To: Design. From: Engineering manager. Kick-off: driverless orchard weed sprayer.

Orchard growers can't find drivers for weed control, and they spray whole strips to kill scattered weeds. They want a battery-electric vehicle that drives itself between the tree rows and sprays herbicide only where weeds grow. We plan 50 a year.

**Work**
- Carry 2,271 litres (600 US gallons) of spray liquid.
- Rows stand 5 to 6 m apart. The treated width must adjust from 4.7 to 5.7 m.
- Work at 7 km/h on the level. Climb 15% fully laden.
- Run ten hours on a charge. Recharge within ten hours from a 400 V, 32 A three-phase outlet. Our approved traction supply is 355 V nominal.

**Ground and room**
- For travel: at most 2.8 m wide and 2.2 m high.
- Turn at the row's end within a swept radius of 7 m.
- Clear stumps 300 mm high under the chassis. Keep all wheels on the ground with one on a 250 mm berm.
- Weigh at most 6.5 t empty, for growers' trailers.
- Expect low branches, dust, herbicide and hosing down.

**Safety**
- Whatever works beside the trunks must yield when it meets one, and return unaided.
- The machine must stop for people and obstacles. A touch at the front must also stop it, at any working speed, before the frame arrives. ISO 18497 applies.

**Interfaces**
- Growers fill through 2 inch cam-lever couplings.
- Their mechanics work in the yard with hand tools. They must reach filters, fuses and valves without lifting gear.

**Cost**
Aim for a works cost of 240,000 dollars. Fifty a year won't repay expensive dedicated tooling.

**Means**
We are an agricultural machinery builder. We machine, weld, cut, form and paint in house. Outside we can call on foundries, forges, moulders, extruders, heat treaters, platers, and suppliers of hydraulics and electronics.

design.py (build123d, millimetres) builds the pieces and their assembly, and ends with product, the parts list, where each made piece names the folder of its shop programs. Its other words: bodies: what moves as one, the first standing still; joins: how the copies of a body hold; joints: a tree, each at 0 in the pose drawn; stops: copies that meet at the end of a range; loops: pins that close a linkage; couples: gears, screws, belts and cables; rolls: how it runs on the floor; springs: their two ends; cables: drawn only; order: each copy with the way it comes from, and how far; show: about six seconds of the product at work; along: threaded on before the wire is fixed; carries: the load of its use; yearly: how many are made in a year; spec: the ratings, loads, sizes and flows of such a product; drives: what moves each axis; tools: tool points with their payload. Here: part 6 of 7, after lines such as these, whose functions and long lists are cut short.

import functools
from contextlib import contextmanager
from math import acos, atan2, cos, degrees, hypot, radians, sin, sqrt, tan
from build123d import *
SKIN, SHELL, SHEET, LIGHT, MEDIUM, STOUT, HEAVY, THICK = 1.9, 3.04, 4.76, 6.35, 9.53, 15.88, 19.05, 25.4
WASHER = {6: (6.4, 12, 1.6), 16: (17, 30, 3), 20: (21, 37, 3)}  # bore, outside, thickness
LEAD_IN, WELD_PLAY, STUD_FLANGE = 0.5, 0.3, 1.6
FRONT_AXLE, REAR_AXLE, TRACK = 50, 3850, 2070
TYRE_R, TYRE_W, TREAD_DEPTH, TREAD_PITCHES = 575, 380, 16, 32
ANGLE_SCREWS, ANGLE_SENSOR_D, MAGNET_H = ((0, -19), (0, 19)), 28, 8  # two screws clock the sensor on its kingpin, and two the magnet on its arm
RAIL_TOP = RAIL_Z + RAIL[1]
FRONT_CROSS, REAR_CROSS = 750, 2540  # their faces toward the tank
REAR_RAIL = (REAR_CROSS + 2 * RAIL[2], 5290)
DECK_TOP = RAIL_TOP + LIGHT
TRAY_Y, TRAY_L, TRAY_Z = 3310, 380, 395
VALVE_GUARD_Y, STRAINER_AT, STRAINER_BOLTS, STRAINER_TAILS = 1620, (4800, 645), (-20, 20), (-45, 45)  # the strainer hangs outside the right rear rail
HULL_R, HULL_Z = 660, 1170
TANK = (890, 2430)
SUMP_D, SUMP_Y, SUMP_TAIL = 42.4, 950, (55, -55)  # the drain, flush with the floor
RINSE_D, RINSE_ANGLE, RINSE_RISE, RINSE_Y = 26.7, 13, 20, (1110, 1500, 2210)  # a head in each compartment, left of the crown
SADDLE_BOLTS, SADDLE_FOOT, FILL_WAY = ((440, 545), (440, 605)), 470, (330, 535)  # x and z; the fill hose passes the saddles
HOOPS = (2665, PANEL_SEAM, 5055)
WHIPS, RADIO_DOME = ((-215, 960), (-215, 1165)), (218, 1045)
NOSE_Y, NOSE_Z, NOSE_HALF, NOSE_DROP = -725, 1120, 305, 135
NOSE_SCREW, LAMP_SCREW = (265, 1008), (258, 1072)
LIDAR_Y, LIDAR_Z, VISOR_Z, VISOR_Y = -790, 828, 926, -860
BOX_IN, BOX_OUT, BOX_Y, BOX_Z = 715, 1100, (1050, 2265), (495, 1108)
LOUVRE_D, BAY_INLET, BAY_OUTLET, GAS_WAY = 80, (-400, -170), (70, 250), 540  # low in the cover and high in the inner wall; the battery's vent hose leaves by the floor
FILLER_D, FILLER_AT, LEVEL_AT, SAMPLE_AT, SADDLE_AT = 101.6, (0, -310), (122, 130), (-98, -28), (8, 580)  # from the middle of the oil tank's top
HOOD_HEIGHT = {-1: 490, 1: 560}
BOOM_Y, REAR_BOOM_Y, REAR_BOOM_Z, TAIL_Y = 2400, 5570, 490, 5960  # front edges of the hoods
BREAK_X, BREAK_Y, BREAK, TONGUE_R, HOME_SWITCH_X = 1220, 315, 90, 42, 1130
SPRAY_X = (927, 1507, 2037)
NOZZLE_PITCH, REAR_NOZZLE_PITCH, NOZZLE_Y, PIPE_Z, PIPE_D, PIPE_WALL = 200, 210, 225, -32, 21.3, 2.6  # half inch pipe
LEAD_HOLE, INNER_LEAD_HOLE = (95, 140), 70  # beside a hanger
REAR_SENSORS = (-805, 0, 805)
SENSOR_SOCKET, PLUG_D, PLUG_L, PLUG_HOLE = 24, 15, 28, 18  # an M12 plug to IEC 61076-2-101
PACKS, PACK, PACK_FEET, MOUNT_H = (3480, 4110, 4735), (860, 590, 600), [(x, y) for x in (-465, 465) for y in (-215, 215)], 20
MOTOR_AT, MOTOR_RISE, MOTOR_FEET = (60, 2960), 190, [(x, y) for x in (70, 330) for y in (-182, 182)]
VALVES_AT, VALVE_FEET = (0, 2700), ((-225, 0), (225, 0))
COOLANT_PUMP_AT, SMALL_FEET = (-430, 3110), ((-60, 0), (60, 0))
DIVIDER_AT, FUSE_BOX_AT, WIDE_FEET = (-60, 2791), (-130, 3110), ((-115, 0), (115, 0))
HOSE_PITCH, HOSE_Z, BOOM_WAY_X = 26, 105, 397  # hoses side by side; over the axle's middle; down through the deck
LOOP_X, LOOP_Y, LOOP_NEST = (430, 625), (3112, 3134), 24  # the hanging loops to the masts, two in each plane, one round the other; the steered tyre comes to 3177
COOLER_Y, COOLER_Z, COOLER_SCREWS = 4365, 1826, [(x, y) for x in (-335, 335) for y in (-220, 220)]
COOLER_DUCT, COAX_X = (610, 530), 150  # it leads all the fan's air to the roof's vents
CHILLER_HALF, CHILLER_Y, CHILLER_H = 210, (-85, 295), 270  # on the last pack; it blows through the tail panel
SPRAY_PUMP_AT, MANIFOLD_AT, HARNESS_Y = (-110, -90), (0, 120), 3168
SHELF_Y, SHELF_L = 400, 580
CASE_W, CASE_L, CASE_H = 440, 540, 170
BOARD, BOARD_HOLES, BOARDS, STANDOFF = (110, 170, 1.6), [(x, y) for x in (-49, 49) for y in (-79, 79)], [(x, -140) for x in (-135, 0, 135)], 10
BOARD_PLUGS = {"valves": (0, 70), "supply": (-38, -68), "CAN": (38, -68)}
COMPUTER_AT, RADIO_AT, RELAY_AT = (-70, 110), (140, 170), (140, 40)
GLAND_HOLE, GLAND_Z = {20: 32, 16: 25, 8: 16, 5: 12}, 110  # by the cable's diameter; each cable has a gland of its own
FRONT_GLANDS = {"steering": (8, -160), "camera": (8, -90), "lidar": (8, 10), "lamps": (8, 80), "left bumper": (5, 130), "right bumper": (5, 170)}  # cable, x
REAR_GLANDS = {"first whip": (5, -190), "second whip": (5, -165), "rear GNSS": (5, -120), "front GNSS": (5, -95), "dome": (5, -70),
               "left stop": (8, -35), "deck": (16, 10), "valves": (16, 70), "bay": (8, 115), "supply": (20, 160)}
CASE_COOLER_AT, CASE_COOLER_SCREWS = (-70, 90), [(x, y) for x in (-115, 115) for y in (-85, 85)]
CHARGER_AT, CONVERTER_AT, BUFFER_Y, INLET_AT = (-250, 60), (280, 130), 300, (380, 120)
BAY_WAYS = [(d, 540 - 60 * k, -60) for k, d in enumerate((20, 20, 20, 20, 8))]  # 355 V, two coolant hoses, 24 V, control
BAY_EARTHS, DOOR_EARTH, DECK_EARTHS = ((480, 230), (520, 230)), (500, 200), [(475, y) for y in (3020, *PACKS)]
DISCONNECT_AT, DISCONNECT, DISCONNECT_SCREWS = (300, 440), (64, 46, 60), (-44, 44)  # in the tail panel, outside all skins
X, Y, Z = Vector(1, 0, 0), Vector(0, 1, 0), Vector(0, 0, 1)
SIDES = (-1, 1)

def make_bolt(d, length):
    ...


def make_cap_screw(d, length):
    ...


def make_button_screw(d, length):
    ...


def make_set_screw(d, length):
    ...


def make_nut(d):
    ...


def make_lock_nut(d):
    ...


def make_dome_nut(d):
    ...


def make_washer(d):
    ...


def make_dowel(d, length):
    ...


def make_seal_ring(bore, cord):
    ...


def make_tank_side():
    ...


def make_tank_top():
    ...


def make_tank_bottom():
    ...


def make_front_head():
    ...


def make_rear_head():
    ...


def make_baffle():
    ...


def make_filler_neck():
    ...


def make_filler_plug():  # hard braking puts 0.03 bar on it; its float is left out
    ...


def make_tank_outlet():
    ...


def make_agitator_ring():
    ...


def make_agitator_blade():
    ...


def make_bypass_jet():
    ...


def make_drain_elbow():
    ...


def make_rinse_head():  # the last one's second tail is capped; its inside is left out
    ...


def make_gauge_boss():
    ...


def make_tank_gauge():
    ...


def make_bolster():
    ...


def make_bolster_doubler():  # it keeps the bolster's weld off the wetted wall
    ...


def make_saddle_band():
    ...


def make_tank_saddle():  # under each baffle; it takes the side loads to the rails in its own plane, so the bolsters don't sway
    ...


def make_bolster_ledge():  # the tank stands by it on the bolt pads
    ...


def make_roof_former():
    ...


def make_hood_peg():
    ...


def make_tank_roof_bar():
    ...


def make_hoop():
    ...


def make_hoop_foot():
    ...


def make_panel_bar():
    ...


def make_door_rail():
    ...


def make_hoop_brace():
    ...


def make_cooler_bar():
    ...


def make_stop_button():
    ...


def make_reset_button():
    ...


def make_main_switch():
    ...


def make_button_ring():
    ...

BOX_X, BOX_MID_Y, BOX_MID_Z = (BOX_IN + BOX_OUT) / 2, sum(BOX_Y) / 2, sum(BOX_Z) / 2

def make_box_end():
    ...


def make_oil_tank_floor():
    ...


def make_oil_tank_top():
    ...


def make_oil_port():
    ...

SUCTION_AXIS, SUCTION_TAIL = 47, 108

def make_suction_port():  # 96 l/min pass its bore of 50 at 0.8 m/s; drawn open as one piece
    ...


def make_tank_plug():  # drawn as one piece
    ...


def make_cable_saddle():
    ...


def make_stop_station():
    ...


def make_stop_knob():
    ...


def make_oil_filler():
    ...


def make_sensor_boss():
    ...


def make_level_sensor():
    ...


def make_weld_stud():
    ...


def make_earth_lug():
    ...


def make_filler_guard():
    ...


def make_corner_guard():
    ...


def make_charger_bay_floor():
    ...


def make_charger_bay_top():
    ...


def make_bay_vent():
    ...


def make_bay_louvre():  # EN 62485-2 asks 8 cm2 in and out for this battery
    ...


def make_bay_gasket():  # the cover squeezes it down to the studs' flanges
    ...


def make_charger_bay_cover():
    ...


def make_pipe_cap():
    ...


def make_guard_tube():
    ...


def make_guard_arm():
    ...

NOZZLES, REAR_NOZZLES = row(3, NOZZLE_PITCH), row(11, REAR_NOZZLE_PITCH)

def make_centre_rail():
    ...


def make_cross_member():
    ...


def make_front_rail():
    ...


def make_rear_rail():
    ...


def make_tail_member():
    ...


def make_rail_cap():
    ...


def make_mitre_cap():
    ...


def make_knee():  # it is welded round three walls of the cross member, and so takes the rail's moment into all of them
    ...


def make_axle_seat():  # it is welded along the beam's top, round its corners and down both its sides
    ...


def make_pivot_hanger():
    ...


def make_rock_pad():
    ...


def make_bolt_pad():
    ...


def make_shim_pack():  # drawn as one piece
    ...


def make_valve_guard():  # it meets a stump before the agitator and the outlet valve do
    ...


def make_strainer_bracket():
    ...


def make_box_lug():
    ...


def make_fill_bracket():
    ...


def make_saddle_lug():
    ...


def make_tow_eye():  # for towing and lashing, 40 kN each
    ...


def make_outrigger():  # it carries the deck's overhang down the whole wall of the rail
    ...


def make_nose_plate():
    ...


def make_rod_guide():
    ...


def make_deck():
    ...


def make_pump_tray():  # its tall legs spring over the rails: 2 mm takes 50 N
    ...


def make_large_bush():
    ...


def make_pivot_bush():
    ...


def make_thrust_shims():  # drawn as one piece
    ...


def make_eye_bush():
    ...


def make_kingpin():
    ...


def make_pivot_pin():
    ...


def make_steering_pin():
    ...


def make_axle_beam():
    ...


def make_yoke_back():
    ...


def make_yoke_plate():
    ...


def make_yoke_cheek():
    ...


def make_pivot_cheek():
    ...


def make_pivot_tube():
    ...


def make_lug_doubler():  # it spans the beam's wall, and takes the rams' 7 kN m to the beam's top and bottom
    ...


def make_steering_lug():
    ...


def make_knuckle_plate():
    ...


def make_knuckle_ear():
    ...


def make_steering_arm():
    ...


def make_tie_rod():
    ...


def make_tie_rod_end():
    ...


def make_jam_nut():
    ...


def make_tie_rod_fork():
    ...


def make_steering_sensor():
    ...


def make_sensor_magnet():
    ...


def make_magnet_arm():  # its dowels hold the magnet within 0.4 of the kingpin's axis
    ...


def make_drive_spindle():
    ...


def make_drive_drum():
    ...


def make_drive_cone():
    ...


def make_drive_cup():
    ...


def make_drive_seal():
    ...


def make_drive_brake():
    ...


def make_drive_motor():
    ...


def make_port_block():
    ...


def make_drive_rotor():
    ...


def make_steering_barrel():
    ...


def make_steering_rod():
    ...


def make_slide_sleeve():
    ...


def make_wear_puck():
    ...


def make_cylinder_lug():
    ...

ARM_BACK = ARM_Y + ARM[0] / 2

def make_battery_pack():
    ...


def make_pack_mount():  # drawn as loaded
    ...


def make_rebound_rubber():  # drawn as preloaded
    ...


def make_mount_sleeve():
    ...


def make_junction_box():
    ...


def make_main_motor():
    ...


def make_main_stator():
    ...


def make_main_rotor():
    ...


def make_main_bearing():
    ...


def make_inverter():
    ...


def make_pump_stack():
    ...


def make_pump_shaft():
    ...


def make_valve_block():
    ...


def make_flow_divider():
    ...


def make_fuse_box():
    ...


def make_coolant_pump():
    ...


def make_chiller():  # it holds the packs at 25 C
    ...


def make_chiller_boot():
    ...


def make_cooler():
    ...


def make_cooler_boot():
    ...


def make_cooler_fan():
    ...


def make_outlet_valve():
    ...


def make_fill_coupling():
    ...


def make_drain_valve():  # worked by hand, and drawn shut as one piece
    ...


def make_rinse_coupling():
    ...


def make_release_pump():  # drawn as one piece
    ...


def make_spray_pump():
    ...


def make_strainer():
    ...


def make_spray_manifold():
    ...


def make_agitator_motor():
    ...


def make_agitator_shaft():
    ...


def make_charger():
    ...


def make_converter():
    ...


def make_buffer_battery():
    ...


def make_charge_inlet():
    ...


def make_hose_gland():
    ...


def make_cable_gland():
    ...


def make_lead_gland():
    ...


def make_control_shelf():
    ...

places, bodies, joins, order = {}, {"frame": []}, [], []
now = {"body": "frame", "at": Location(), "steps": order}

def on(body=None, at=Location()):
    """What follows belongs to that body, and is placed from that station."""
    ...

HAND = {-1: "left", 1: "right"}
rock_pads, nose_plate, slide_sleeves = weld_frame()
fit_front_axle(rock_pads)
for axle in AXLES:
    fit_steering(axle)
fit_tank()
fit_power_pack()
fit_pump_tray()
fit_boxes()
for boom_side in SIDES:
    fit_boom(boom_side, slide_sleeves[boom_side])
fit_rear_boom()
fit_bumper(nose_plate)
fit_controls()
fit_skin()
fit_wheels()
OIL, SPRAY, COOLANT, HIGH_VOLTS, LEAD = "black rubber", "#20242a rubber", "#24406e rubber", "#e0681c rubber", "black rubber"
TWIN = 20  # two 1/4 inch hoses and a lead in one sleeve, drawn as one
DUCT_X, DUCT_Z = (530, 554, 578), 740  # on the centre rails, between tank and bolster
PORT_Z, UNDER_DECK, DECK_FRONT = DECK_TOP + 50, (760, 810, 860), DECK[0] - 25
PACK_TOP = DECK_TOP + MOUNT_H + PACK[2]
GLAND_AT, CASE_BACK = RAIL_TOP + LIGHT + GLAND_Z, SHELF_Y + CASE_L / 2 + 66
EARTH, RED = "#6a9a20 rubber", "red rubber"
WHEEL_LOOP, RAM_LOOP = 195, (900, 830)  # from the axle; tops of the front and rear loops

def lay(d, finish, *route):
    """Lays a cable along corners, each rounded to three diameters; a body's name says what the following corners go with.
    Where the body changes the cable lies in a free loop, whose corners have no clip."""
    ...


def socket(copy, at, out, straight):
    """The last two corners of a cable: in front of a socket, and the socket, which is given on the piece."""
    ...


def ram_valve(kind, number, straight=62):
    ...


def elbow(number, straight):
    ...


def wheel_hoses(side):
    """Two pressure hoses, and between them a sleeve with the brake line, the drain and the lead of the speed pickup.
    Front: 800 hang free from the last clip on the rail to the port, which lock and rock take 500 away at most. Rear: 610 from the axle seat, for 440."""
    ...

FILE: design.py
def oil_circuit():
    pump_z, (x, y) = DECK_TOP + MOTOR_RISE, VALVES_AT
    for dx in (-140, -90):  # the closed loop to the flow divider
        lay(28, OIL, (dx, MOTOR_AT[1] - 95, pump_z + 30), (dx, 2778, pump_z + 30), (dx, 2778, DECK_TOP + 90))
    lay(TWIN, OIL, (-45, MOTOR_AT[1] - 95, pump_z + 30), (-45, 2778, pump_z + 30), (-45, 2778, DECK_TOP + 90))  # charge pressure for the brakes, and the wheel motors' drain
    release = socket("Release pump-1", (-40, STRAINER_TAILS[1], 0), -X, 103)
    lay(12, OIL, (*DIVIDER_AT, DECK_TOP), (*DIVIDER_AT, UNDER_DECK[1]), (DIVIDER_AT[0], 4400, UNDER_DECK[1]), (release[0].X, 4600, release[0].Z), *release)  # to the brake valve and the bypass
    drain = socket("Oil port-2", (40, 0, 33), X, 285)
    lay(22, OIL, (-205, MOTOR_AT[1] - 65, pump_z + 105), (-205, MOTOR_AT[1] - 65, 1280), (-440, 2630, 1280), (-560, 2600, 1080), (-664, 2520, drain[0].Z), (-664, 2340, drain[0].Z), (drain[0].X, 2200, drain[0].Z), *drain)  # case drain, past filter and cooler
    suction = socket("Suction port-1", (SUCTION_TAIL, 0, SUCTION_AXIS), X, 197)[::-1]
    lay(62, OIL, *suction, (-655, 2330, 880), (-615, 2545, 880), (-400, 2640, 1050), (-325, MOTOR_AT[1] - 55, pump_z))
    lay(22, OIL, (-270, MOTOR_AT[1], pump_z + 65), (-270, MOTOR_AT[1], 1330), (-195, y + 34, 1330), (-195, y + 34, DECK_TOP + 90))  # second pump to valve block
    cooler_z, cooler_y = COOLER_Z - 50, COOLER_Y - 270
    lay(26, OIL, (-160, y - 32, DECK_TOP + 90), (-160, y - 32, 1690), (-250, 3800, 1690), (-250, 3980, cooler_z), (-250, cooler_y, cooler_z))
    back = socket("Oil port-1", (40, 0, 33), X, 240)
    lay(26, OIL, (-290, cooler_y, cooler_z), (-290, 3980, cooler_z), (-290, 3800, 1650), (-290, 3000, 1650), (-400, 2580, 1500), (-470, 2575, 1080), (-655, 2520, back[0].Z), (-660, 2340, back[0].Z), (back[0].X, 2200, back[0].Z), *back)
    for number, s in enumerate(SIDES, 1):  # each ram's hoses arch over to its valve: 680 free at the front and 610 at the rear, for 480 at most
        duct, ram = s * DUCT_X[1], ram_valve("steering", number, RAM_LOOP[0] - TYRE_R - 55)
        lay(TWIN, OIL, (s * 205, y + 36, PORT_Z - 20), (duct, y + 36, PORT_Z - 20), (duct, y + 36, DUCT_Z), (duct, 705, DUCT_Z), (s * 390, 600, DUCT_Z), (s * 390, ram[0].Y, DUCT_Z),
            (s * 390, ram[0].Y, ram[0].Z), f"front {HAND[s]} steering barrel", *ram)
        port, ram = 60 + s * 12, ram_valve("steering", 5 - number, RAM_LOOP[1] - TYRE_R - 55)
        lay(TWIN, OIL, (port, y, DECK_TOP), (port, y, UNDER_DECK[0]), (port, 3960, UNDER_DECK[0]), (port, ram[0].Y + 20, 650), (s * 400, ram[0].Y + 20, 650), (s * 400, ram[0].Y, ram[0].Z), f"rear {HAND[s]} steering barrel", *ram)
    motor = socket("Agitator motor-1", (48, 0, 125), X, 500)
    lay(TWIN, OIL, (160, y, DECK_TOP), (160, y, 420), *motor)
    motor = socket("Spray pump-1", (-75, 0, 155), Z, UNDER_DECK[0] - TRAY_Z - 155)
    lay(TWIN, OIL, (-180, y, DECK_TOP), (-180, y, UNDER_DECK[0]), *motor)


def spray_circuit():
    valve = socket("Outlet valve-1", (0, 130, -50), Y, 180)[::-1]
    lay(50, SPRAY, *valve, (190, 2950, valve[0].Z), (190, 3030, valve[0].Z), *socket("Spray pump-1", (100, 0, 110), X, 200))
    inlet, outlet = (socket("Strainer-1", (-40, y, 0), -X, straight) for y, straight in zip(STRAINER_TAILS, (103, 213)))
    pump, lane = socket("Spray pump-1", (44, 62, 220), Z, 100)[::-1], inlet[0].X
    lay(32, SPRAY, *pump, (lane, pump[1].Y, pump[1].Z), (lane, 3560, 800), (lane, 4400, 800), (lane, 4600, inlet[0].Z), *inlet)
    manifold = socket("Spray manifold-1", (outlet[0].X, 0, 190), Z, UNDER_DECK[0] - TRAY_Z - 190)
    lay(32, SPRAY, *outlet[::-1], (outlet[0].X, 4600, outlet[0].Z), (outlet[0].X, 4400, UNDER_DECK[0]), *manifold)
    x, z = -FILL_WAY[0], FILL_WAY[1]
    lay(50, SPRAY, *socket("Outlet valve-1", (-150, 0, -50), -X, FILL_WAY[0] - 150)[::-1], (x, 2080, z), (x, 1240, z), *socket("Fill coupling-1", (0, 0, -60), -Z, 168))
    lay(32, SPRAY, *socket("Drain elbow-1", (SUMP_TAIL[0], 0, SUMP_TAIL[1]), X, 80)[::-1], *socket("Drain valve-1", (0, 0, -50), -Z, 270))  # it falls all the way
    tees = [[socket(f"Rinse head-{number}", (s * 35, 0, RINSE_RISE), X * s, 0)[1] for s in SIDES] for number in (1, 2, 3)]
    x, z, coupling = tees[0][0].X, tees[0][0].Z, socket("Rinse coupling-1", (0, 0, -28), -Z, 110)
    lay(16, SPRAY, *coupling[::-1], (coupling[0].X, coupling[0].Y, 670), (-400, 776, 780), (-400, 776, 1400), (x + 30, 776, 1600), (x, 770, z - 55), (x, 878, z), tees[0][0])
    for (_, start), (end, _) in zip(tees, tees[1:]):
        lay(16, SPRAY, start, end)
    back, jet = socket("Spray manifold-1", (0, -36, 135), -Y, 74), socket("Bypass jet-1", (50, 0, -45), X, 240)
    lay(22, SPRAY, *back[::-1], (jet[0].X, back[0].Y, back[0].Z), (jet[0].X, 3190, back[0].Z), (jet[0].X, 3100, jet[0].Z), *jet)
    out, pipe = socket("Spray manifold-1", (180, 30, 70), Y, 62), elbow(7, 100)
    lay(20, SPRAY, *out[::-1], (180, out[0].Y, UNDER_DECK[0]), (180, 5000, UNDER_DECK[0]), (180, 5400, 550), (180, pipe[0].Y, 550), (pipe[0].X - 200, pipe[0].Y, 550), *pipe)


def valve_leads(splice, hole_x, nozzles, station, loop=True):
    """From a weed sensor's outputs in a loop over the hood and down to its valves."""
    def at(x, y, z):
        return (station * Pos(x, y, z)).position

    y = LEAD_HOLE[1]
    over = [at(hole_x, 250, 55), at(hole_x + 70, 190, 45), at(hole_x + 70, 40, 30), at(hole_x, 40, 60)] if loop else [at(hole_x, 250, 60)]
    lay(8, LEAD, now["body"], splice, *over, at(hole_x, y, 60), at(hole_x, y, -100), at(nozzles[-1], y - 50, -100), at(nozzles[-1], y - 50, -40), at(nozzles[-1], NOZZLE_Y - 75, -64), at(nozzles[-1], NOZZLE_Y - 62, -64))
    for a, b in zip(nozzles, nozzles[1:]):
        lay(6, LEAD, now["body"], at(a + 10, NOZZLE_Y - 45, -64), at(b - 10, NOZZLE_Y - 45, -64))


def sensor_plug(number, straight=38):
    return socket(f"Sensor plug-{number}", (0, 0, PLUG_L), Z, straight)


def boom_lines(side):
    hand, h, number = HAND[side], HOOD_HEIGHT[side], 1 + (side > 0)
    slide, carriage, arm, outer = (f"{hand} {part}" for part in ("slide", "carriage", "tilt arm", "outer arm"))
    way = side * BOOM_WAY_X

    def hanging(y, nest, start, top):
        """About 1000 hang free, for 850 when the boom is out."""
        inner_x, outer_x, low = side * (LOOP_X[0] - nest), side * (LOOP_X[1] + nest), 400 - nest
        return (inner_x, y, start), (inner_x, y, low), slide, (outer_x, y, low), (outer_x, y, top)

    def from_valve_block(y, z):
        return (side * 205, y, PORT_Z + 15), (way, y, PORT_Z + 15), (way, y, z)

    ram = ram_valve("extension", number, 0)[1]
    lay(TWIN, OIL, (side * -126, VALVES_AT[1], DECK_TOP), (side * -126, VALVES_AT[1], 372), f"{hand} extension barrel", (ram.X, ram.Y, 372), ram)
    ram = ram_valve("lift", number, 70)
    lay(TWIN, OIL, *from_valve_block(VALVES_AT[1] - 13, 780), *hanging(LOOP_Y[0], 0, 780, ram[0].Z), f"{hand} lift barrel", *ram)
    ram, behind = ram_valve("tilt", number), LOOP_Y[0] + 6
    lay(TWIN, OIL, *from_valve_block(VALVES_AT[1] + 13, 830), *hanging(LOOP_Y[0], LOOP_NEST, 830, 990), (side * 775, behind, 990), (side * 775, behind, 740), carriage, (ram[0].X, behind, 740), (ram[0].X, behind, ram[0].Z), f"{hand} tilt barrel", *ram)
    out, first = socket("Spray manifold-1", (side * 230, 0, 70), X * side, LOOP_X[0] - 230), 3 * number - 2
    feed, near, far = elbow(first, 30), elbow(first + 1, 15), elbow(first + 2, 15)
    behind, low, bight = feed[0].Y + 122, h - 220, side * (530 - (h - HOOD_HEIGHT[-1]) / 2)  # 1160 hang free on either side, for 980 when the boom is stowed at its lowest
    lay(20, SPRAY, *out[::-1], (out[0].X, out[0].Y, 800), *hanging(LOOP_Y[1], 0, 800, 1070), (side * 645, behind, 1070), (side * 655, behind, low), (bight, behind, low),
        arm, (bight, feed[0].Y, low), (side * 655, feed[0].Y, low), *feed)
    lay(16, SPRAY, arm, *near[::-1], *[near[0] + Vector(-side * 12, -30, -drop) for drop in (50, 120)], outer, *[far[0] + Vector(side * 12, -30, -drop) for drop in (120, 50)], *far)  # slack for the breakaway
    box_x, run_y, run_z, tray_z = FUSE_BOX_AT[0] - 28 + side * 7, BOOM_Y + BREAK_Y, h + 250, TRAY_Z + 270
    middle, edge = sensor_plug(first + 1, run_y - BOOM_Y - ARM_BACK - PLUG_L), sensor_plug(first + 2)
    past_rest = [(side * x, BOOM_Y + 175, h + 230) for x in (1275, 1395)]  # in front of the stow rest
    lay(12, LEAD, (box_x, FUSE_BOX_AT[1] + 20, DECK_TOP), (box_x, HARNESS_Y, tray_z), (side * 385, HARNESS_Y, tray_z), *hanging(LOOP_Y[1], LOOP_NEST, tray_z - 70, 1030), (side * 649, 2778, 1030), (side * 725, 2778, 1030), (side * 725, 2778, h + 60),
        arm, (side * 850, run_y, h + 60), (side * 850, run_y, run_z), (side * BREAK_X, run_y, run_z + 30), outer, *past_rest, (side * 1425, run_y, middle[0].Z), middle[0], *edge)
    lay(8, LEAD, outer, *middle)
    inner = sensor_plug(first, 60)
    lay(8, LEAD, arm, (inner[0].X, run_y, run_z + 8), (inner[0].X, run_y - 10, inner[0].Z), *inner)
    switch = socket(f"Proximity switch-{number}", (0, 40, 4), Y, 30)
    lay(5, LEAD, arm, (side * 850, run_y, h + 208), (switch[0].X - side * 40, BOOM_Y + 220, h + 208), *switch)
    station = Pos(0, BOOM_Y, h)
    with on(arm):
        valve_leads((side * 850, run_y, h + 120), side * (SPRAY_X[0] - INNER_LEAD_HOLE), [side * SPRAY_X[0] + x for x in NOZZLES], station, loop=False)
    with on(outer):
        for hood, plug in zip(SPRAY_X[1:], (middle, edge)):
            valve_leads(plug[0] + (plug[1] - plug[0]).normalized() * 24, side * hood + LEAD_HOLE[0], [side * hood + x for x in NOZZLES], station)


def rear_boom_leads():
    x, plugs = FUSE_BOX_AT[0], [sensor_plug(number) for number in (7, 8, 9)]
    run_y, run_z = plugs[0][0].Y, plugs[0][0].Z
    lay(12, LEAD, (x, FUSE_BOX_AT[1] + 20, DECK_TOP), (x, FUSE_BOX_AT[1] + 20, UNDER_DECK[2]), (x, 4900, 885), (x, REAR_RAIL[1], 885), (x, run_y, run_z), *plugs[2])
    lay(8, LEAD, (x + 60, run_y, run_z), *plugs[0])
    lay(8, LEAD, *plugs[1])
    for hanger, plug, nozzles in zip(REAR_SENSORS, plugs, (REAR_NOZZLES[:4], REAR_NOZZLES[4:7], REAR_NOZZLES[7:])):
        valve_leads(plug[0] - Y * 24, hanger + LEAD_HOLE[0], nozzles, Pos(0, REAR_BOOM_Y, REAR_BOOM_Z))


def out_of_bay(gland_number, z, *inside):
    """From a unit in the charger bay through a gland, and up beside the tank."""
    y, gland_z = BOX_MID_Y + BAY_WAYS[gland_number][1], BOX_MID_Z + BAY_WAYS[gland_number][2]
    return *inside, (inside[-1][0], y, gland_z), (632, y, gland_z), (632, y, z)


def power_and_cooling():
    box_y, top, inverter_z = PACKS[0], PACK_TOP + 24, DECK_TOP + 2 * MOTOR_RISE + 55
    run = top + 70
    lay(22, HIGH_VOLTS, (350, PACKS[0] - 60, top), (350, PACKS[0] - 60, run), (210, PACKS[0] - 60, run))
    lay(22, HIGH_VOLTS, (350, PACKS[1] - 60, top), (350, PACKS[1] - 60, run), (120, 3850, run), (120, box_y + 170, run))
    lay(22, HIGH_VOLTS, (350, PACKS[2] - 60, top), (350, PACKS[2] - 60, run), (260, 4200, run), (40, 3900, run), (40, box_y + 170, run))
    disconnect = socket("Service disconnect-1", (0, 0, -DISCONNECT[2]), -Z, 70)
    lay(22, HIGH_VOLTS, (210, box_y + 120, run + 26), (disconnect[0].X, box_y + 120, run + 26), (disconnect[0].X, 4780, run + 26), *disconnect)
    lay(22, HIGH_VOLTS, (150, box_y - 170, run), (150, 3155, run), (150, 3155, inverter_z), (150, MOTOR_AT[1] + 125, inverter_z))
    lay(22, HIGH_VOLTS, (360, MOTOR_AT[1] - 125, inverter_z), (360, 2730, inverter_z), (360, 2730, DECK_TOP + MOTOR_RISE), (360, MOTOR_AT[1] - 160, DECK_TOP + MOTOR_RISE))
    lay(8, LEAD, (430, MOTOR_AT[1], inverter_z), (490, MOTOR_AT[1], inverter_z), (490, MOTOR_AT[1], 1150), (450, MOTOR_AT[1], 1150))  # resolver
    converter, charger = (lambda *at: socket("Converter-1", *at)[::-1]), (lambda *at: socket("Charger-1", *at)[::-1])
    low = converter((120, 0, 90), Z, 70)
    lay(20, HIGH_VOLTS, *out_of_bay(0, 862, *[tuple(p) for p in low]), (632, 2530, 862), (470, 2600, 1100), (390, 2600, 1560), (390, 3000, run), (60, 3200, run), (60, box_y - 170, run))
    lay(16, HIGH_VOLTS, *charger((200, 100, 150), Z, 50), converter((-100, 30, 90), Z, 110)[1], converter((-100, 30, 90), Z, 0)[0])
    inlet = socket("Charge inlet-1", (0, 0, -70), -Z, 70)
    lay(18, HIGH_VOLTS, *charger((100, 60, 150), Z, 90), *inlet)
    lay(6, EARTH, *socket("Charge inlet-1", (20, 0, -70), -Z, 30)[::-1], *socket("Earth lug-5", (24, 0, 4), X, 60))
    for number, (x, y) in enumerate(DECK_EARTHS, 1):  # straps to the motor and the packs
        lug, (reach, z) = socket(f"Earth lug-{number}", (24, 0, 4), X, 40), (28, DECK_TOP + MOTOR_RISE) if number == 1 else (x - PACK[0] / 2, DECK_TOP + 70)
        lay(8, EARTH, *lug[::-1], (x, lug[0].Y, z), (x - reach, lug[0].Y, z))
    lay(6, EARTH, *socket("Earth lug-6", (24, 0, 4), X, 250)[::-1], *socket("Earth lug-7", (24, 0, 4), X, 230))  # long enough to set the cover down
    minus, plus = (socket("Buffer battery-1", (s * 130, 80, 208), Z, 60)[::-1] for s in SIDES)
    lay(12, LEAD, *minus, *converter((-130, -50, 90), Z, 90)[::-1])
    into, out_of = (socket("Main switch-1", (0, s * 6, -40), -Z, 60) for s in SIDES)
    lay(12, RED, *plus, (into[0].X, into[0].Y, plus[1].Z + 60), *into)
    lay(12, RED, *out_of[::-1], *converter((-50, 85, 90), Z, 60)[::-1])
    for k, pack in enumerate(PACKS):  # pack data and contactor supply
        lay(8, LEAD, (350, pack + 60, top), (350, pack + 60, top + 26), (400 + 10 * k, pack + 60, top + 26), (400 + 10 * k, box_y + 150 - 10 * k, top), (210, box_y + 150 - 10 * k, top))
    for a, b in zip(PACKS, PACKS[1:]):
        lay(20, COOLANT, (-350, a + 60, top), (-350, a + 60, top + 62), (-350, b - 60, top + 62), (-350, b - 60, top))
    chiller = PACKS[2] + CHILLER_Y[0]
    lay(20, COOLANT, (-180, chiller, top + 30), (-180, 4500, top + 30), (-226, 4200, top + 62), (-226, PACKS[0] - 60, top + 62), (-350, PACKS[0] - 60, top + 62), (-350, PACKS[0] - 60, top))
    lay(20, COOLANT, (-350, PACKS[2] + 60, top), (-350, PACKS[2] + 60, top + 62), (-CHILLER_HALF, PACKS[2] + 60, top + 62))
    for d, finish, x in ((12, HIGH_VOLTS, -50), (8, LEAD, -75)):  # the chiller's supply; its CAN and 24 V
        lay(d, finish, (x, box_y + 170, top + 15), (x, chiller, top + 15))
    (x, y), cooler_z = COOLANT_PUMP_AT, COOLER_Z - 50
    lay(20, COOLANT, (x, y, DECK_TOP + 150), (x, y, 1580), (-340, 3200, 1740), (-200, 3400, cooler_z), (-200, COOLER_Y - 270, cooler_z))
    lay(20, COOLANT, (290, COOLER_Y - 270, COOLER_Z - 50), (290, 3980, COOLER_Z - 50), (290, 3800, 1690), (290, MOTOR_AT[1], 1690), (290, MOTOR_AT[1], inverter_z + 55))
    lay(20, COOLANT, (200, MOTOR_AT[1] - 125, inverter_z), (200, 2735, inverter_z), (200, 2735, 1120), (200, MOTOR_AT[1] - 158, 1120))
    lay(20, COOLANT, *out_of_bay(1, 886, tuple(charger((270, -120, 130), X, 0)[0])), (632, 2520, 886), (632, 2570, 990), (610, 2715, 1000), (510, 2790, 1010), (510, MOTOR_AT[1], 1040), (450, MOTOR_AT[1], 1040))
    lay(20, COOLANT, *out_of_bay(2, 910, tuple(converter((140, -110, 62), -Y, 0)[0])), (632, 2460, 910), (655, 2530, 1010), (530, 2605, 1150), (530, 2880, inverter_z), (430, 2880, inverter_z))
    lay(20, COOLANT, *charger((270, -120, 75), X, 180), converter((-80, -110, 75), -Y, 0)[0])
    gas = socket("Buffer battery-1", (175, 0, 175), X, GAS_WAY - BUFFER_Y - 175)[::-1]
    lay(8, "clear", *gas, (gas[1].X, gas[1].Y, BOX_Z[0] - 40))  # the battery's gas goes out of the bay
    lay(20, COOLANT, (90, y - 28, 1160), (x, y - 28, 1160), (x, y - 28, DECK_TOP + 150))


def in_case(at, x, y, z):
    return at[0] + x, SHELF_Y + at[1] + y, RAIL_TOP + LIGHT + z


def out_of_case(name, *inside):
    """From a unit in the control case through that cable's gland: its diameter, and its corners up to the first one outside."""
    s, (d, x) = (-1, FRONT_GLANDS[name]) if name in FRONT_GLANDS else (1, REAR_GLANDS[name])
    return d, LEAD, *inside, (x, SHELF_Y + s * (CASE_L / 2 - 12 - 2 * d), GLAND_AT), (x, SHELF_Y + s * (CASE_L / 2 + 18 + 3 * d), GLAND_AT)

def trunks():
    """Between the side boxes, the control case and the deck."""
    feed, lane_y = socket("Converter-1", (80, -110, 66), -Y, 0)[1], CASE_BACK + 12
    lay(*out_of_case("supply", in_case(RELAY_AT, 20, 45, 70), in_case(RELAY_AT, 20, 80, 70), in_case(RELAY_AT, 20, 130, GLAND_Z)), (632, lane_y, GLAND_AT), (632, lane_y, 862), *out_of_bay(3, 862, tuple(feed))[::-1])
    charger = socket("Charger-1", (270, -40, 30), X, 0)[1]
    lay(*out_of_case("bay", in_case(RELAY_AT, -25, 45, 60), in_case(RELAY_AT, -25, 70, 60), in_case(RELAY_AT, -25, 100, 80), in_case(RELAY_AT, -25, 170, GLAND_Z)), (115, CASE_BACK - 24, 970), (608, CASE_BACK - 24, 970), (608, CASE_BACK - 24, 818), (632, 900, 818),
        *out_of_bay(4, 818, tuple(charger), (charger.X, charger.Y + 40, charger.Z), (charger.X, charger.Y + 110, BOX_MID_Z + BAY_WAYS[4][2]))[::-1])
    splice = Vector(charger.X, charger.Y + 16, charger.Z)
    stop, reset = (socket(copy, (0, 0, -40), -Z, 90) for copy in ("Stop button-1", "Reset button-1"))
    run = Vector(stop[0].X, splice.Y, stop[0].Z)
    lay(8, LEAD, splice, (run.X, run.Y, splice.Z), run, *stop)
    lay(5, LEAD, *reset)
    lay(5, LEAD, splice + X * 40, (splice.X + 40, splice.Y, 870), *socket("Converter-1", (-160, -60, 70), -X, 40))  # CAN
    pilot = socket("Charge inlet-1", (0, -22, -70), -Z, 30)
    lay(5, LEAD, (run.X, run.Y, pilot[0].Z), *pilot)  # pilot and plug lock
    station = socket("Stop station-1", (0, -34, 20), -Y, 40)
    lay(*out_of_case("left stop", in_case(RELAY_AT, -45, 20, 85), in_case(RELAY_AT, -45, 20, GLAND_Z), (-35, 500, GLAND_AT)), (-35, CASE_BACK - 24, 960), (-640, CASE_BACK - 24, 960),
        (-720, BOX_Y[0] - 6, station[0].Z), (station[0].X, BOX_Y[0] - 6, station[0].Z), *station)
    duct, plug = DUCT_X[0], BOARD_PLUGS["valves"]
    lay(*out_of_case("valves", in_case(BOARDS[2], *plug, 26), in_case(BOARDS[2], *plug, 152), (70, 520, GLAND_AT + 42)), (70, CASE_BACK, 920), (duct, CASE_BACK, 920), (duct, CASE_BACK, DUCT_Z - 26),
        (duct, DECK_FRONT - 25, DUCT_Z - 26), (duct, DECK_FRONT - 25, 930), (100, DECK_FRONT - 25, 930), (100, VALVES_AT[1] - 45, 930))  # all coils, cylinder sensors and speed pickups
    duct, (x, y) = -DUCT_X[0], FUSE_BOX_AT
    lay(*out_of_case("deck", in_case(RELAY_AT, -45, 45, 76), in_case(RELAY_AT, -45, 70, 76), (60, 560, GLAND_AT - 8)), (10, CASE_BACK, 920), (duct, CASE_BACK, 920), (duct, CASE_BACK, DUCT_Z - 26),
        (duct, REAR_CROSS - 2, DUCT_Z - 26), (-215, REAR_CROSS - 2, DUCT_Z - 26), (-215, 2800, 850), (x - 55, y - 12, 850), (x - 55, y - 12, DECK_TOP))
    for board in BOARDS:
        lay(6, RED, in_case(RELAY_AT, board[0] / 4, -45, 60), in_case(RELAY_AT, board[0] / 4, -70, 60), in_case(board, *BOARD_PLUGS["supply"], 60), in_case(board, *BOARD_PLUGS["supply"], 26))
        lay(5, LEAD, in_case(COMPUTER_AT, board[0] / 2, -95, 50), in_case(COMPUTER_AT, board[0] / 2, -120, 50), in_case(board, *BOARD_PLUGS["CAN"], 50), in_case(board, *BOARD_PLUGS["CAN"], 26))  # CAN
    for board in BOARDS[:2]:
        lay(10, LEAD, in_case(board, *plug, 26), in_case(board, *plug, 72 - board[0] / 10), in_case(BOARDS[2], *plug, 72 - board[0] / 10))
    lay(8, RED, in_case(RELAY_AT, -55, 20, 30), in_case(COMPUTER_AT, 135, -50, 30))
    lay(8, LEAD, in_case(RELAY_AT, -55, 0, 30), in_case(COMPUTER_AT, 135, -70, 30))  # CAN, and the computer's stop
    lay(8, LEAD, in_case(RADIO_AT, -55, 0, 30), in_case(COMPUTER_AT, 135, 60, 30))
    lay(8, LEAD, in_case(RADIO_AT, 0, -50, 30), in_case(RELAY_AT, 0, 45, 30))  # remote stop
    lay(5, LEAD, in_case(RELAY_AT, -40, -10, 85), in_case(RELAY_AT, -40, -10, 130), in_case(CASE_COOLER_AT, 70, -50, 130), in_case(CASE_COOLER_AT, 70, -50, CASE_H + LIGHT + WASHER[6][2] + SKIN - 26))


def deck_leads():
    (x, y), top = FUSE_BOX_AT, DECK_TOP + 70

    def from_box(d, k, z, *route):
        lay(d, LEAD, (x - 75 + 21 * k, y + 10, top), (x - 75 + 21 * k, y + 10, z), *route)

    from_box(8, 0, 1080, (COOLANT_PUMP_AT[0] + 25, y + 10, 1100), (COOLANT_PUMP_AT[0] + 25, y + 10, DECK_TOP + 150))
    from_box(6, 1, 1260, (-470, y + 30, 1400), *socket("Marker lamp-3", (0, 0, -22), -Z, 150))
    from_box(10, 3, 1690, (-130, 3700, 1690), (-130, 4000, 1600), (0, COOLER_Y, 1600), (0, COOLER_Y, COOLER_Z - 180))  # fan
    from_box(8, 4, 1600, (x + 9, PACKS[0] - 170, 1600))  # contactors
    from_box(8, 5, 1340, (0, MOTOR_AT[1], 1340), (MOTOR_AT[0] + 30, MOTOR_AT[1], 1340))  # inverter: CAN and safe torque off
    from_box(6, 6, 1460, (470, y + 30, 1460), *socket("Marker lamp-4", (0, 0, -22), -Z, 150))
    from_box(8, 7, 1240, (50, 3160, 1240), (480, 3160, 1240), *socket("Stop button-2", (0, 0, -40), -Z, 150))
    rail_y, rail_z = VALVES_AT[1] + 34, DECK_TOP + 90  # the valve block's plug rail
    lay(8, LEAD, (-115, rail_y, rail_z), (-115, rail_y, 1300), (-115, MOTOR_AT[1], 1300), (-115, MOTOR_AT[1], DECK_TOP + MOTOR_RISE + 150))  # displacement control
    lay(8, LEAD, (20, rail_y, rail_z), (20, rail_y, 1040), (20, DIVIDER_AT[1] + 24, 1040), (20, DIVIDER_AT[1] + 24, rail_z))  # brake valve, differential lock and speed pickups
    valve, gauge = socket("Outlet valve-1", (100, 132, -50), Y, 60), socket("Tank gauge-1", (0, 0, 44), Z, 30)
    lay(8, LEAD, (x + 50, y - 18, DECK_TOP), (x + 50, y - 18, 882), (100, 3000, 882), (100, 2760, 882), (100, 2760, 482), (100, 2560, 482), *valve)
    lay(5, LEAD, (100, 2600, 482), (140, 2500, 470), (140, gauge[0].Y, gauge[0].Z), *gauge)
    lay(8, LEAD, (x + 60, y, DECK_TOP), (x + 60, y, UNDER_DECK[2]), (110, y + 60, UNDER_DECK[2]), (160, 3400, 780), *socket("Spray manifold-1", (160, 0, 190), Z, 60))
    sensor = socket("Steering sensor-2", (0, 0, 10), X, 0)[1]
    lay(6, LEAD, (x + 40, y + 20, DECK_TOP), (x + 40, y + 20, 880), (150, 3400, 880), (150, REAR_AXLE - 47, TYRE_R + HOSE_Z), (450, REAR_AXLE - 47, TYRE_R + HOSE_Z), (560, REAR_AXLE - 47, sensor.Z), (760, REAR_AXLE, sensor.Z), sensor - X * ANGLE_SENSOR_D / 2)
    level, lid, saddle = socket("Level sensor-1", (0, 0, 30), Z, 34), BOX_Z[1] + STUD_FLANGE + 4, SADDLE_AT[0] - BOX_X
    lay(8, LEAD, *level[::-1], (-830, 1900, lid + 70), (-870, 2030, lid), (saddle, 2150, lid), (saddle, BOX_Y[1] + 25, lid), (saddle, BOX_Y[1] + 25, 1060), (-674, BOX_Y[1] + 25, 1060), (-674, 2590, 1060), (-600, 2624, 932), (-180, 2624, 932), (-180, VALVES_AT[1] - 45, 932))


def nose_leads():
    def computer(x):
        return in_case(COMPUTER_AT, x, -95, 30), in_case(COMPUTER_AT, x, -122, 30), in_case(COMPUTER_AT, x, -150, GLAND_Z)

    def relay(x):
        return in_case(RELAY_AT, x, -45, 75), in_case(RELAY_AT, x, -70, 75), in_case(RELAY_AT, x, -110, GLAND_Z)

    lay(*out_of_case("lidar", *computer(100)), (0, -500, LIDAR_Z + 32), (0, LIDAR_Y + 50, LIDAR_Z + 32))
    lay(*out_of_case("camera", *computer(-20)), *socket("Camera-1", (0, 0, -22), -Z, 60))
    lay(*out_of_case("lamps", *relay(-42)), (0, -300, LAMP_SCREW[1]), (0, NOSE_Y, LAMP_SCREW[1]))
    lay(5, LEAD, (0, -560, LAMP_SCREW[1]), *socket("Horn-1", (0, 0, 44), Z, 40))
    sensor = socket("Steering sensor-1", (0, 0, 10), X, 0)[1]  # its lead arches over the axle's rock
    lay(*out_of_case("steering", *computer(-90)), (-380, 20, 1080), "front axle", (-560, FRONT_AXLE, 1080), (-680, FRONT_AXLE, sensor.Z), sensor + X * ANGLE_SENSOR_D / 2)
    for number, s in enumerate(SIDES, 1):
        switch = socket(f"Bumper switch-{number}", (0, 40, 3), Y, 25)
        lay(*out_of_case(f"{HAND[s]} bumper", *relay(28 + 12 * s)), (FRONT_GLANDS[f"{HAND[s]} bumper"][1], switch[0].Y, switch[0].Z), *switch)
        lay(5, LEAD, (0, -340, LAMP_SCREW[1]), (s * 120, -200, 1250), *socket(f"Marker lamp-{number}", (0, 0, -22), -Z, 40))


def antenna_leads():
    under_roof = HULL_Z + 610

    def coax(name, unit, x, side, *route):
        *start, outside = out_of_case(name, *unit)
        lay(*start, outside, (*outside[:2], 1580), (side * 350 + x, 830, under_roof), *route)

    def stud_end(copy):
        return socket(copy, (0, 0, -22), -Z, 17)

    def radio(k, name):
        return in_case(RADIO_AT, 0, 15 * k - 40, 45), in_case(RADIO_AT, 0, 15 * k - 40, 124), (REAR_GLANDS[name][1], SHELF_Y + RADIO_AT[1] + 15 * k - 40, GLAND_AT + 14)

    def receiver(name):
        x = REAR_GLANDS[name][1] - COMPUTER_AT[0]
        return in_case(COMPUTER_AT, x, 95, 45), in_case(COMPUTER_AT, x, 112, 45), in_case(COMPUTER_AT, x, 112, 90)

    for number, (name, (_, y)) in enumerate(zip(("first whip", "second whip"), WHIPS), 1):
        coax(name, radio(number - 1, name), 8 * number - 12, -1, (8 * number - 362, y - 30, under_roof), *stud_end(f"Whip antenna-{number}"))
    coax("dome", radio(2, "dome"), 8, 1, (358, RADIO_DOME[1] - 30, under_roof), *stud_end("Radio dome-1"))
    coax("front GNSS", receiver("front GNSS"), 0, 1, (350, TANK[1] + 20, under_roof), *stud_end("GNSS antenna-1"))
    coax("rear GNSS", receiver("rear GNSS"), -8, 1, (342, TANK[1] + 20, under_roof), (COAX_X, HOOPS[0], under_roof + 15), (COAX_X, HOOPS[1] + 22, under_roof + 15), (COAX_X, HOOPS[1] + 38, COOLER_Z + 7), (COAX_X, COOLER_Y - 230, COOLER_Z + 7), *stud_end("GNSS antenna-2"))


# 355 V, 250 A: three packs -> junction box (fuses) -> service disconnect at the tail and back -> contactors -> inverter 250 A -> main motor 55 kW (155 A), with its resolver lead;
#     -> chiller, 4 A; -> converter and charger, 60 A; the charge inlet feeds the charger, 400 V 32 A. Orange twin cables, 70, 10 and 2.5 mm2.
# Earth: the inlet's earth has its own stud in the bay, and runs on in the orange cable; the bay's cover, the motor and the packs each have a strap to a stud.
# 24 V, 70 A: buffer battery (150 A fuse) -> main switch, whose second contact wakes the converter -> converter's output -> twin 25 mm2 trunk -> 80 A fuse block
#     in the control case -> computer 4 A, radio 1 A, case cooler 1 A, lamps and horn 7 A; through the safety relay, 30 A, three valve boards of 10 A at most;
#     by the left trunk, with CAN and the stop circuit, the fuse box, 60 A -> fan 17 A, coolant pump 6 A, manifold 3 A, outlet and fill valves 2 A, three boom harnesses 5 A each.
# Valve boards, 22 of 24 outputs of 1.2 A, all by the right trunk to the valve block's plug rail: two coils each for front and rear steering and for two extension,
#     two lift and two tilt cylinders; spray pump; agitator; and from the rail by two leads, two coils of the travel pump, the brake valve and the differential lock.
#     Their inputs, by the same trunk: six cylinder sensors, four speed pickups.
# Computer: lidar, camera, two satellite antennas, radio (three antennas); CAN to valve boards, inverter, junction box, chiller, manifold with its section valves,
#     outlet valve, tank gauge, oil level, two steering sensors and nine weed sensors, each of which fires its own three or four nozzle valves (0.25 A).
#     The bay's lead carries CAN to charger and converter, so the packs' management rules the charge, and the inlet's pilot: a plug that is in bars the drive.
#     The booms' home switches report through their harnesses: a boom that has broken away holds the rear wheels straight, and bars its own tilt.
#     The tank gauge sounds the horn at 2200 litres, shuts the fill valve at 2271, stops the agitator at 120, and shuts the outlet valve on a loss that the flowmeter doesn't show.
# Stop circuit, two channels: bumper switches, three stop buttons (left, right, tail), the radio's remote stop and vests, and the computer's lidar zone -> safety relay,
#     which cuts the valve boards (brakes apply, cylinders hold), shuts sections and outlet valve, and drops the inverter's torque and the contactors. The reset button rearms it.
# Oil: travel pump, 159 l/min at 250 bar at most -> four wheel motors in parallel, 133 l/min at 8 km/h, and back; the flow divider is switched in only while a wheel spins.
#     The charge pump frees the brakes; for towing the release pump does, and opens the loop's bypass.
#     Oil tank -> second pump, 66 l/min at 160 bar -> valve block -> cylinders, spray pump, agitator -> return filter -> cooler -> oil tank.
#     Wheel motors and brakes drain into the pump's case, and that by a hose of its own into the oil tank: 0.5 bar.
# Spray: coupling or filler -> tank -> outlet valve -> pump -> strainer -> manifold -> three sections, 29 nozzles of 1.2 l/min at 3 bar; the rest returns by the jet.
#     Without power: tank -> drain valve, by gravity; clean water -> rinse coupling -> three rinse heads. The tank's only vent is in the filler plug.
# Coolant, two loops. Dielectric fluid: chiller -> three packs -> chiller. Glycol: pump -> cooler -> inverter -> converter -> charger -> motor -> pump, with a branch from the inverter to the motor.
for hose_side in SIDES:
    wheel_hoses(hose_side)
    boom_lines(hose_side)
for circuit in (oil_circuit, spray_circuit, rear_boom_leads, power_and_cooling, trunks, deck_leads, nose_leads, antenna_leads):
    circuit()

if __name__ == "__main__":
    assembly = Compound(children=[
        *[at * make_cross_member() for at in places["Cross member"]],  # Cross member
        *[at * make_centre_rail() for at in places["Centre rail"]],  # Centre rail
        *[at * make_front_rail() for at in places["Front rail"]],  # Front rail
        *[at * make_rear_rail() for at in places["Rear rail"]],  # Rear rail
        *[at * make_tail_member() for at in places["Tail member"]],  # Tail member
        *[at * make_rail_cap() for at in places["Rail cap"]],  # Rail cap
        *[at * make_mitre_cap() for at in places["Mitre cap"]],  # Mitre cap
        *[at * make_knee() for at in places["Knee"]],  # Knee
        *[at * make_bolt_pad() for at in places["Bolt pad"]],  # Bolt pad
        *[at * make_box_lug() for at in places["Box lug"]],  # Box lug
        *[at * make_fill_bracket() for at in places["Fill bracket"]],  # Fill bracket
        *[at * make_saddle_lug() for at in places["Saddle lug"]],  # Saddle lug
        *[at * make_tow_eye() for at in places["Tow eye"]],  # Tow eye
        *[at * make_strainer_bracket() for at in places["Strainer bracket"]],  # Strainer bracket
        *[at * make_valve_guard() for at in places["Valve guard"]],  # Valve guard
        *[at * make_rock_pad() for at in places["Rock pad"]],  # Rock pad
        *[at * make_pivot_hanger() for at in places["Pivot hanger"]],  # Pivot hanger
        *[at * make_nose_plate() for at in places["Nose plate"]],  # Nose plate
        *[at * make_rod_guide() for at in places["Rod guide"]],  # Rod guide
        *[at * make_guard_arm() for at in places["Guard arm"]],  # Guard arm
        *[at * make_guard_tube() for at in places["Guard tube"]],  # Guard tube
        *[at * make_control_shelf() for at in places["Control shelf"]],  # Control shelf
        *[at * make_slide_sleeve() for at in places["Slide sleeve"]],  # Slide sleeve
        *[at * make_cylinder_lug() for at in places["Cylinder lug"]],  # Cylinder lug
        *[at * make_axle_seat() for at in places["Axle seat"]],  # Axle seat
        *[at * make_axle_beam() for at in places["Axle beam"]],  # Axle beam
        *[at * make_lug_doubler() for at in places["Lug doubler"]],  # Lug doubler
        *[at * make_steering_lug() for at in places["Steering lug"]],  # Steering lug
        *[at * make_yoke_back() for at in places["Yoke back"]],  # Yoke back
        *[at * make_yoke_plate() for at in places["Yoke plate"]],  # Yoke plate
        *[at * make_yoke_cheek() for at in places["Yoke cheek"]],  # Yoke cheek
        *[at * make_deck() for at in places["Deck"]],  # Deck
        *[at * make_outrigger() for at in places["Outrigger"]],  # Outrigger
        *[at * make_pipe_cap() for at in places["Pipe cap"]],  # Pipe cap
        *[at * make_pivot_cheek() for at in places["Pivot cheek"]],  # Pivot cheek
        *[at * make_pivot_tube() for at in places["Pivot tube"]],  # Pivot tube
        *[at * make_pivot_bush() for at in places["Pivot bush"]],  # Pivot bush
        *[at * make_thrust_shims() for at in places["Thrust shims"]],  # Thrust shims
        *[at * make_pivot_pin() for at in places["Pivot pin"]],  # Pivot pin
        *[at * make_cap_screw(10, 25) for at in places["Cap screw M10x25"]],  # Cap screw M10x25
        *[at * make_eye_bush() for at in places["Eye bush"]],  # Eye bush
        *[at * make_knuckle_plate() for at in places["Knuckle plate"]],  # Knuckle plate
        *[at * make_steering_arm() for at in places["Steering arm"]],  # Steering arm
        *[at * make_knuckle_ear() for at in places["Knuckle ear"]],  # Knuckle ear
        *[at * make_large_bush() for at in places["Large bush"]],  # Large bush
        *[at * make_drive_motor() for at in places["Drive motor"]],  # Drive motor
        *[at * make_drive_rotor() for at in places["Drive rotor"]],  # Drive rotor
        *[at * make_drive_drum() for at in places["Drive drum"]],  # Drive drum
        *[at * make_drive_seal() for at in places["Drive seal"]],  # Drive seal
        *[at * make_drive_spindle() for at in places["Drive spindle"]],  # Drive spindle
        *[at * make_drive_brake() for at in places["Drive brake"]],  # Drive brake
        *[at * make_drive_cone() for at in places["Drive cone"]],  # Drive cone
        *[at * make_drive_cup() for at in places["Drive cup"]],  # Drive cup
        *[at * make_cap_screw(8, 100) for at in places["Cap screw M8x100"]],  # Cap screw M8x100
        *[at * make_cap_screw(16, 50) for at in places["Cap screw M16x50"]],  # Cap screw M16x50
        *[at * make_port_block() for at in places["Port block"]],  # Port block
        *[at * make_cap_screw(8, 90) for at in places["Cap screw M8x90"]],  # Cap screw M8x90
        *[at * make_kingpin() for at in places["Kingpin"]],  # Kingpin
        *[at * make_set_screw(10, 10) for at in places["Set screw M10x10"]],  # Set screw M10x10
        *[at * make_steering_sensor() for at in places["Steering sensor"]],  # Steering sensor
        *[at * make_cap_screw(4, 12) for at in places["Cap screw M4x12"]],  # Cap screw M4x12
        *[at * make_dowel(8, 16) for at in places["Dowel 8x16"]],  # Dowel 8x16
        *[at * make_magnet_arm() for at in places["Magnet arm"]],  # Magnet arm
        *[at * make_sensor_magnet() for at in places["Sensor magnet"]],  # Sensor magnet
        *[at * make_button_screw(4, 10) for at in places["Button screw M4x10"]],  # Button screw M4x10
        *[at * make_button_screw(6, 12) for at in places["Button screw M6x12"]],  # Button screw M6x12
        *[at * make_tie_rod() for at in places["Tie rod"]],  # Tie rod
        *[at * make_tie_rod_end() for at in places["Tie rod end"]],  # Tie rod end
        *[at * make_jam_nut() for at in places["Jam nut"]],  # Jam nut
        *[at * make_tie_rod_fork() for at in places["Tie rod fork"]],  # Tie rod fork
        *[at * make_steering_pin() for at in places["Steering pin"]],  # Steering pin
        *[at * make_washer(16) for at in places["Washer M16"]],  # Washer M16
        *[at * make_lock_nut(16) for at in places["Lock nut M16"]],  # Lock nut M16
        *[at * make_steering_barrel() for at in places["Steering barrel"]],  # Steering barrel
        *[at * make_steering_rod() for at in places["Steering rod"]],  # Steering rod
        *[at * make_tank_bottom() for at in places["Tank bottom"]],  # Tank bottom
        *[at * make_tank_outlet() for at in places["Tank outlet"]],  # Tank outlet
        *[at * make_bypass_jet() for at in places["Bypass jet"]],  # Bypass jet
        *[at * make_gauge_boss() for at in places["Gauge boss"]],  # Gauge boss
        *[at * make_drain_elbow() for at in places["Drain elbow"]],  # Drain elbow
        *[at * make_agitator_ring() for at in places["Agitator ring"]],  # Agitator ring
        *[at * make_tank_side() for at in places["Tank side"]],  # Tank side
        *[at * make_baffle() for at in places["Baffle"]],  # Baffle
        *[at * make_saddle_band() for at in places["Saddle band"]],  # Saddle band
        *[at * make_tank_saddle() for at in places["Tank saddle"]],  # Tank saddle
        *[at * make_tank_top() for at in places["Tank top"]],  # Tank top
        *[at * make_filler_neck() for at in places["Filler neck"]],  # Filler neck
        *[at * make_rinse_head() for at in places["Rinse head"]],  # Rinse head
        *[at * make_front_head() for at in places["Front head"]],  # Front head
        *[at * make_rear_head() for at in places["Rear head"]],  # Rear head
        *[at * make_roof_former() for at in places["Roof former"]],  # Roof former
        *[at * make_hood_peg() for at in places["Hood peg"]],  # Hood peg
        *[at * make_bolster_doubler() for at in places["Bolster doubler"]],  # Bolster doubler
        *[at * make_bolster() for at in places["Bolster"]],  # Bolster
        *[at * make_bolster_ledge() for at in places["Bolster ledge"]],  # Bolster ledge
        *[at * make_tank_roof_bar() for at in places["Tank roof bar"]],  # Tank roof bar
        *[at * make_shim_pack() for at in places["Shim pack"]],  # Shim pack
        *[at * make_bolt(16, 35) for at in places["Bolt M16x35"]],  # Bolt M16x35
        *[at * make_bolt(16, 50) for at in places["Bolt M16x50"]],  # Bolt M16x50
        *[at * make_filler_plug() for at in places["Filler plug"]],  # Filler plug
        *[at * make_tank_gauge() for at in places["Tank gauge"]],  # Tank gauge
        *[at * make_seal_ring(50, 3.55) for at in places["Seal ring 50x3.55"]],  # Seal ring 50x3.55
        *[at * make_outlet_valve() for at in places["Outlet valve"]],  # Outlet valve
        *[at * make_cap_screw(8, 20) for at in places["Cap screw M8x20"]],  # Cap screw M8x20
        *[at * make_seal_ring(195, 3.55) for at in places["Seal ring 195x3.55"]],  # Seal ring 195x3.55
        *[at * make_agitator_motor() for at in places["Agitator motor"]],  # Agitator motor
        *[at * make_agitator_shaft() for at in places["Agitator shaft"]],  # Agitator shaft
        *[at * make_agitator_blade() for at in places["Agitator blade"]],  # Agitator blade
        *[at * make_bolt(10, 25) for at in places["Bolt M10x25"]],  # Bolt M10x25
        *[at * make_fill_coupling() for at in places["Fill coupling"]],  # Fill coupling
        *[at * make_bolt(8, 30) for at in places["Bolt M8x30"]],  # Bolt M8x30
        *[at * make_lock_nut(8) for at in places["Lock nut M8"]],  # Lock nut M8
        *[at * make_drain_valve() for at in places["Drain valve"]],  # Drain valve
        *[at * make_rinse_coupling() for at in places["Rinse coupling"]],  # Rinse coupling
        *[at * make_nut(16) for at in places["Nut M16"]],  # Nut M16
        *[at * make_earth_lug() for at in places["Earth lug"]],  # Earth lug
        *[at * make_button_screw(6, 8) for at in places["Button screw M6x8"]],  # Button screw M6x8
        *[at * make_valve_block() for at in places["Valve block"]],  # Valve block
        *[at * make_cap_screw(8, 25) for at in places["Cap screw M8x25"]],  # Cap screw M8x25
        *[at * make_coolant_pump() for at in places["Coolant pump"]],  # Coolant pump
        *[at * make_cap_screw(6, 16) for at in places["Cap screw M6x16"]],  # Cap screw M6x16
        *[at * make_flow_divider() for at in places["Flow divider"]],  # Flow divider
        *[at * make_fuse_box() for at in places["Fuse box"]],  # Fuse box
        *[at * make_main_stator() for at in places["Main stator"]],  # Main stator
        *[at * make_main_rotor() for at in places["Main rotor"]],  # Main rotor
        *[at * make_main_motor() for at in places["Main motor"]],  # Main motor
        *[at * make_main_bearing() for at in places["Main bearing"]],  # Main bearing
        *[at * make_pump_stack() for at in places["Pump stack"]],  # Pump stack
        *[at * make_pump_shaft() for at in places["Pump shaft"]],  # Pump shaft
        *[at * make_bolt(12, 40) for at in places["Bolt M12x40"]],  # Bolt M12x40
        *[at * make_inverter() for at in places["Inverter"]],  # Inverter
        *[at * make_bolt(8, 20) for at in places["Bolt M8x20"]],  # Bolt M8x20
        *[at * make_bolt(12, 45) for at in places["Bolt M12x45"]],  # Bolt M12x45
        *[at * make_lock_nut(12) for at in places["Lock nut M12"]],  # Lock nut M12
        *[at * make_pack_mount() for at in places["Pack mount"]],  # Pack mount
        *[at * make_battery_pack() for at in places["Battery pack"]],  # Battery pack
        *[at * make_rebound_rubber() for at in places["Rebound rubber"]],  # Rebound rubber
        *[at * make_mount_sleeve() for at in places["Mount sleeve"]],  # Mount sleeve
        *[at * make_bolt(12, 90) for at in places["Bolt M12x90"]],  # Bolt M12x90
        *[at * make_junction_box() for at in places["Junction box"]],  # Junction box
        *[at * make_chiller() for at in places["Chiller"]],  # Chiller
        *[at * make_chiller_boot() for at in places["Chiller boot"]],  # Chiller boot
        *[at * make_hoop() for at in places["Hoop"]],  # Hoop
        *[at * make_hoop_foot() for at in places["Hoop foot"]],  # Hoop foot
        *[at * make_panel_bar() for at in places["Panel bar"]],  # Panel bar
        *[at * make_door_rail() for at in places["Door rail"]],  # Door rail
        *[at * make_cooler_bar() for at in places["Cooler bar"]],  # Cooler bar
        *[at * make_hoop_brace() for at in places["Hoop brace"]],  # Hoop brace
        *[at * make_cooler() for at in places["Cooler"]],  # Cooler
        *[at * make_cooler_fan() for at in places["Cooler fan"]],  # Cooler fan
        *[at * make_cooler_boot() for at in places["Cooler boot"]],  # Cooler boot
        *[at * make_lock_nut(10) for at in places["Lock nut M10"]],  # Lock nut M10
        *[at * make_pump_tray() for at in places["Pump tray"]],  # Pump tray
        *[at * make_spray_pump() for at in places["Spray pump"]],  # Spray pump
        *[at * make_bolt(8, 16) for at in places["Bolt M8x16"]],  # Bolt M8x16
        *[at * make_spray_manifold() for at in places["Spray manifold"]],  # Spray manifold
        *[at * make_release_pump() for at in places["Release pump"]],  # Release pump
        *[at * make_strainer() for at in places["Strainer"]],  # Strainer
        *[at * make_oil_tank_floor() for at in places["Oil tank floor"]],  # Oil tank floor
        *[at * make_box_end() for at in places["Box end"]],  # Box end
        *[at * make_suction_port() for at in places["Suction port"]],  # Suction port
        *[at * make_oil_port() for at in places["Oil port"]],  # Oil port
        *[at * make_tank_plug() for at in places["Tank plug"]],  # Tank plug
        *[at * make_oil_tank_top() for at in places["Oil tank top"]],  # Oil tank top
        *[at * make_oil_filler() for at in places["Oil filler"]],  # Oil filler
        *[at * make_sensor_boss() for at in places["Sensor boss"]],  # Sensor boss
        *[at * make_level_sensor() for at in places["Level sensor"]],  # Level sensor
        *[at * make_weld_stud() for at in places["Weld stud"]],  # Weld stud
        *[at * make_cable_saddle() for at in places["Cable saddle"]],  # Cable saddle
        *[at * make_dome_nut(6) for at in places["Dome nut M6"]],  # Dome nut M6
        *[at * make_stop_station() for at in places["Stop station"]],  # Stop station
        *[at * make_stop_knob() for at in places["Stop knob"]],  # Stop knob
        *[at * make_bolt(16, 45) for at in places["Bolt M16x45"]],  # Bolt M16x45
        *[at * make_filler_guard() for at in places["Filler guard"]],  # Filler guard
        *[at * make_charger_bay_floor() for at in places["Charger bay floor"]],  # Charger bay floor
        *[at * make_charger_bay_top() for at in places["Charger bay top"]],  # Charger bay top
        *[at * make_bay_vent() for at in places["Bay vent"]],  # Bay vent
        *[at * make_hose_gland() for at in places["Hose gland"]],  # Hose gland
        *[at * make_cable_gland() for at in places["Cable gland"]],  # Cable gland
        *[at * make_lead_gland() for at in places["Lead gland"]],  # Lead gland
        *[at * make_bay_louvre() for at in places["Bay louvre"]],  # Bay louvre
        *[at * make_buffer_battery() for at in places["Buffer battery"]],  # Buffer battery
        *[at * make_charger() for at in places["Charger"]],  # Charger
        *[at * make_converter() for at in places["Converter"]],  # Converter
        *[at * make_bay_gasket() for at in places["Bay gasket"]],  # Bay gasket
        *[at * make_charger_bay_cover() for at in places["Charger bay cover"]],  # Charger bay cover
        *[at * make_stop_button() for at in places["Stop button"]],  # Stop button
        *[at * make_button_ring() for at in places["Button ring"]],  # Button ring
        *[at * make_reset_button() for at in places["Reset button"]],  # Reset button
        *[at * make_main_switch() for at in places["Main switch"]],  # Main switch
        *[at * make_charge_inlet() for at in places["Charge inlet"]],  # Charge inlet
        *[at * make_button_screw(6, 16) for at in places["Button screw M6x16"]],  # Button screw M6x16
        *[at * make_lock_nut(6) for at in places["Lock nut M6"]],  # Lock nut M6
        *[at * make_corner_guard() for at in places["Corner guard"]],  # Corner guard
        *[at * make_wear_puck() for at in places["Wear puck"]],  # Wear puck
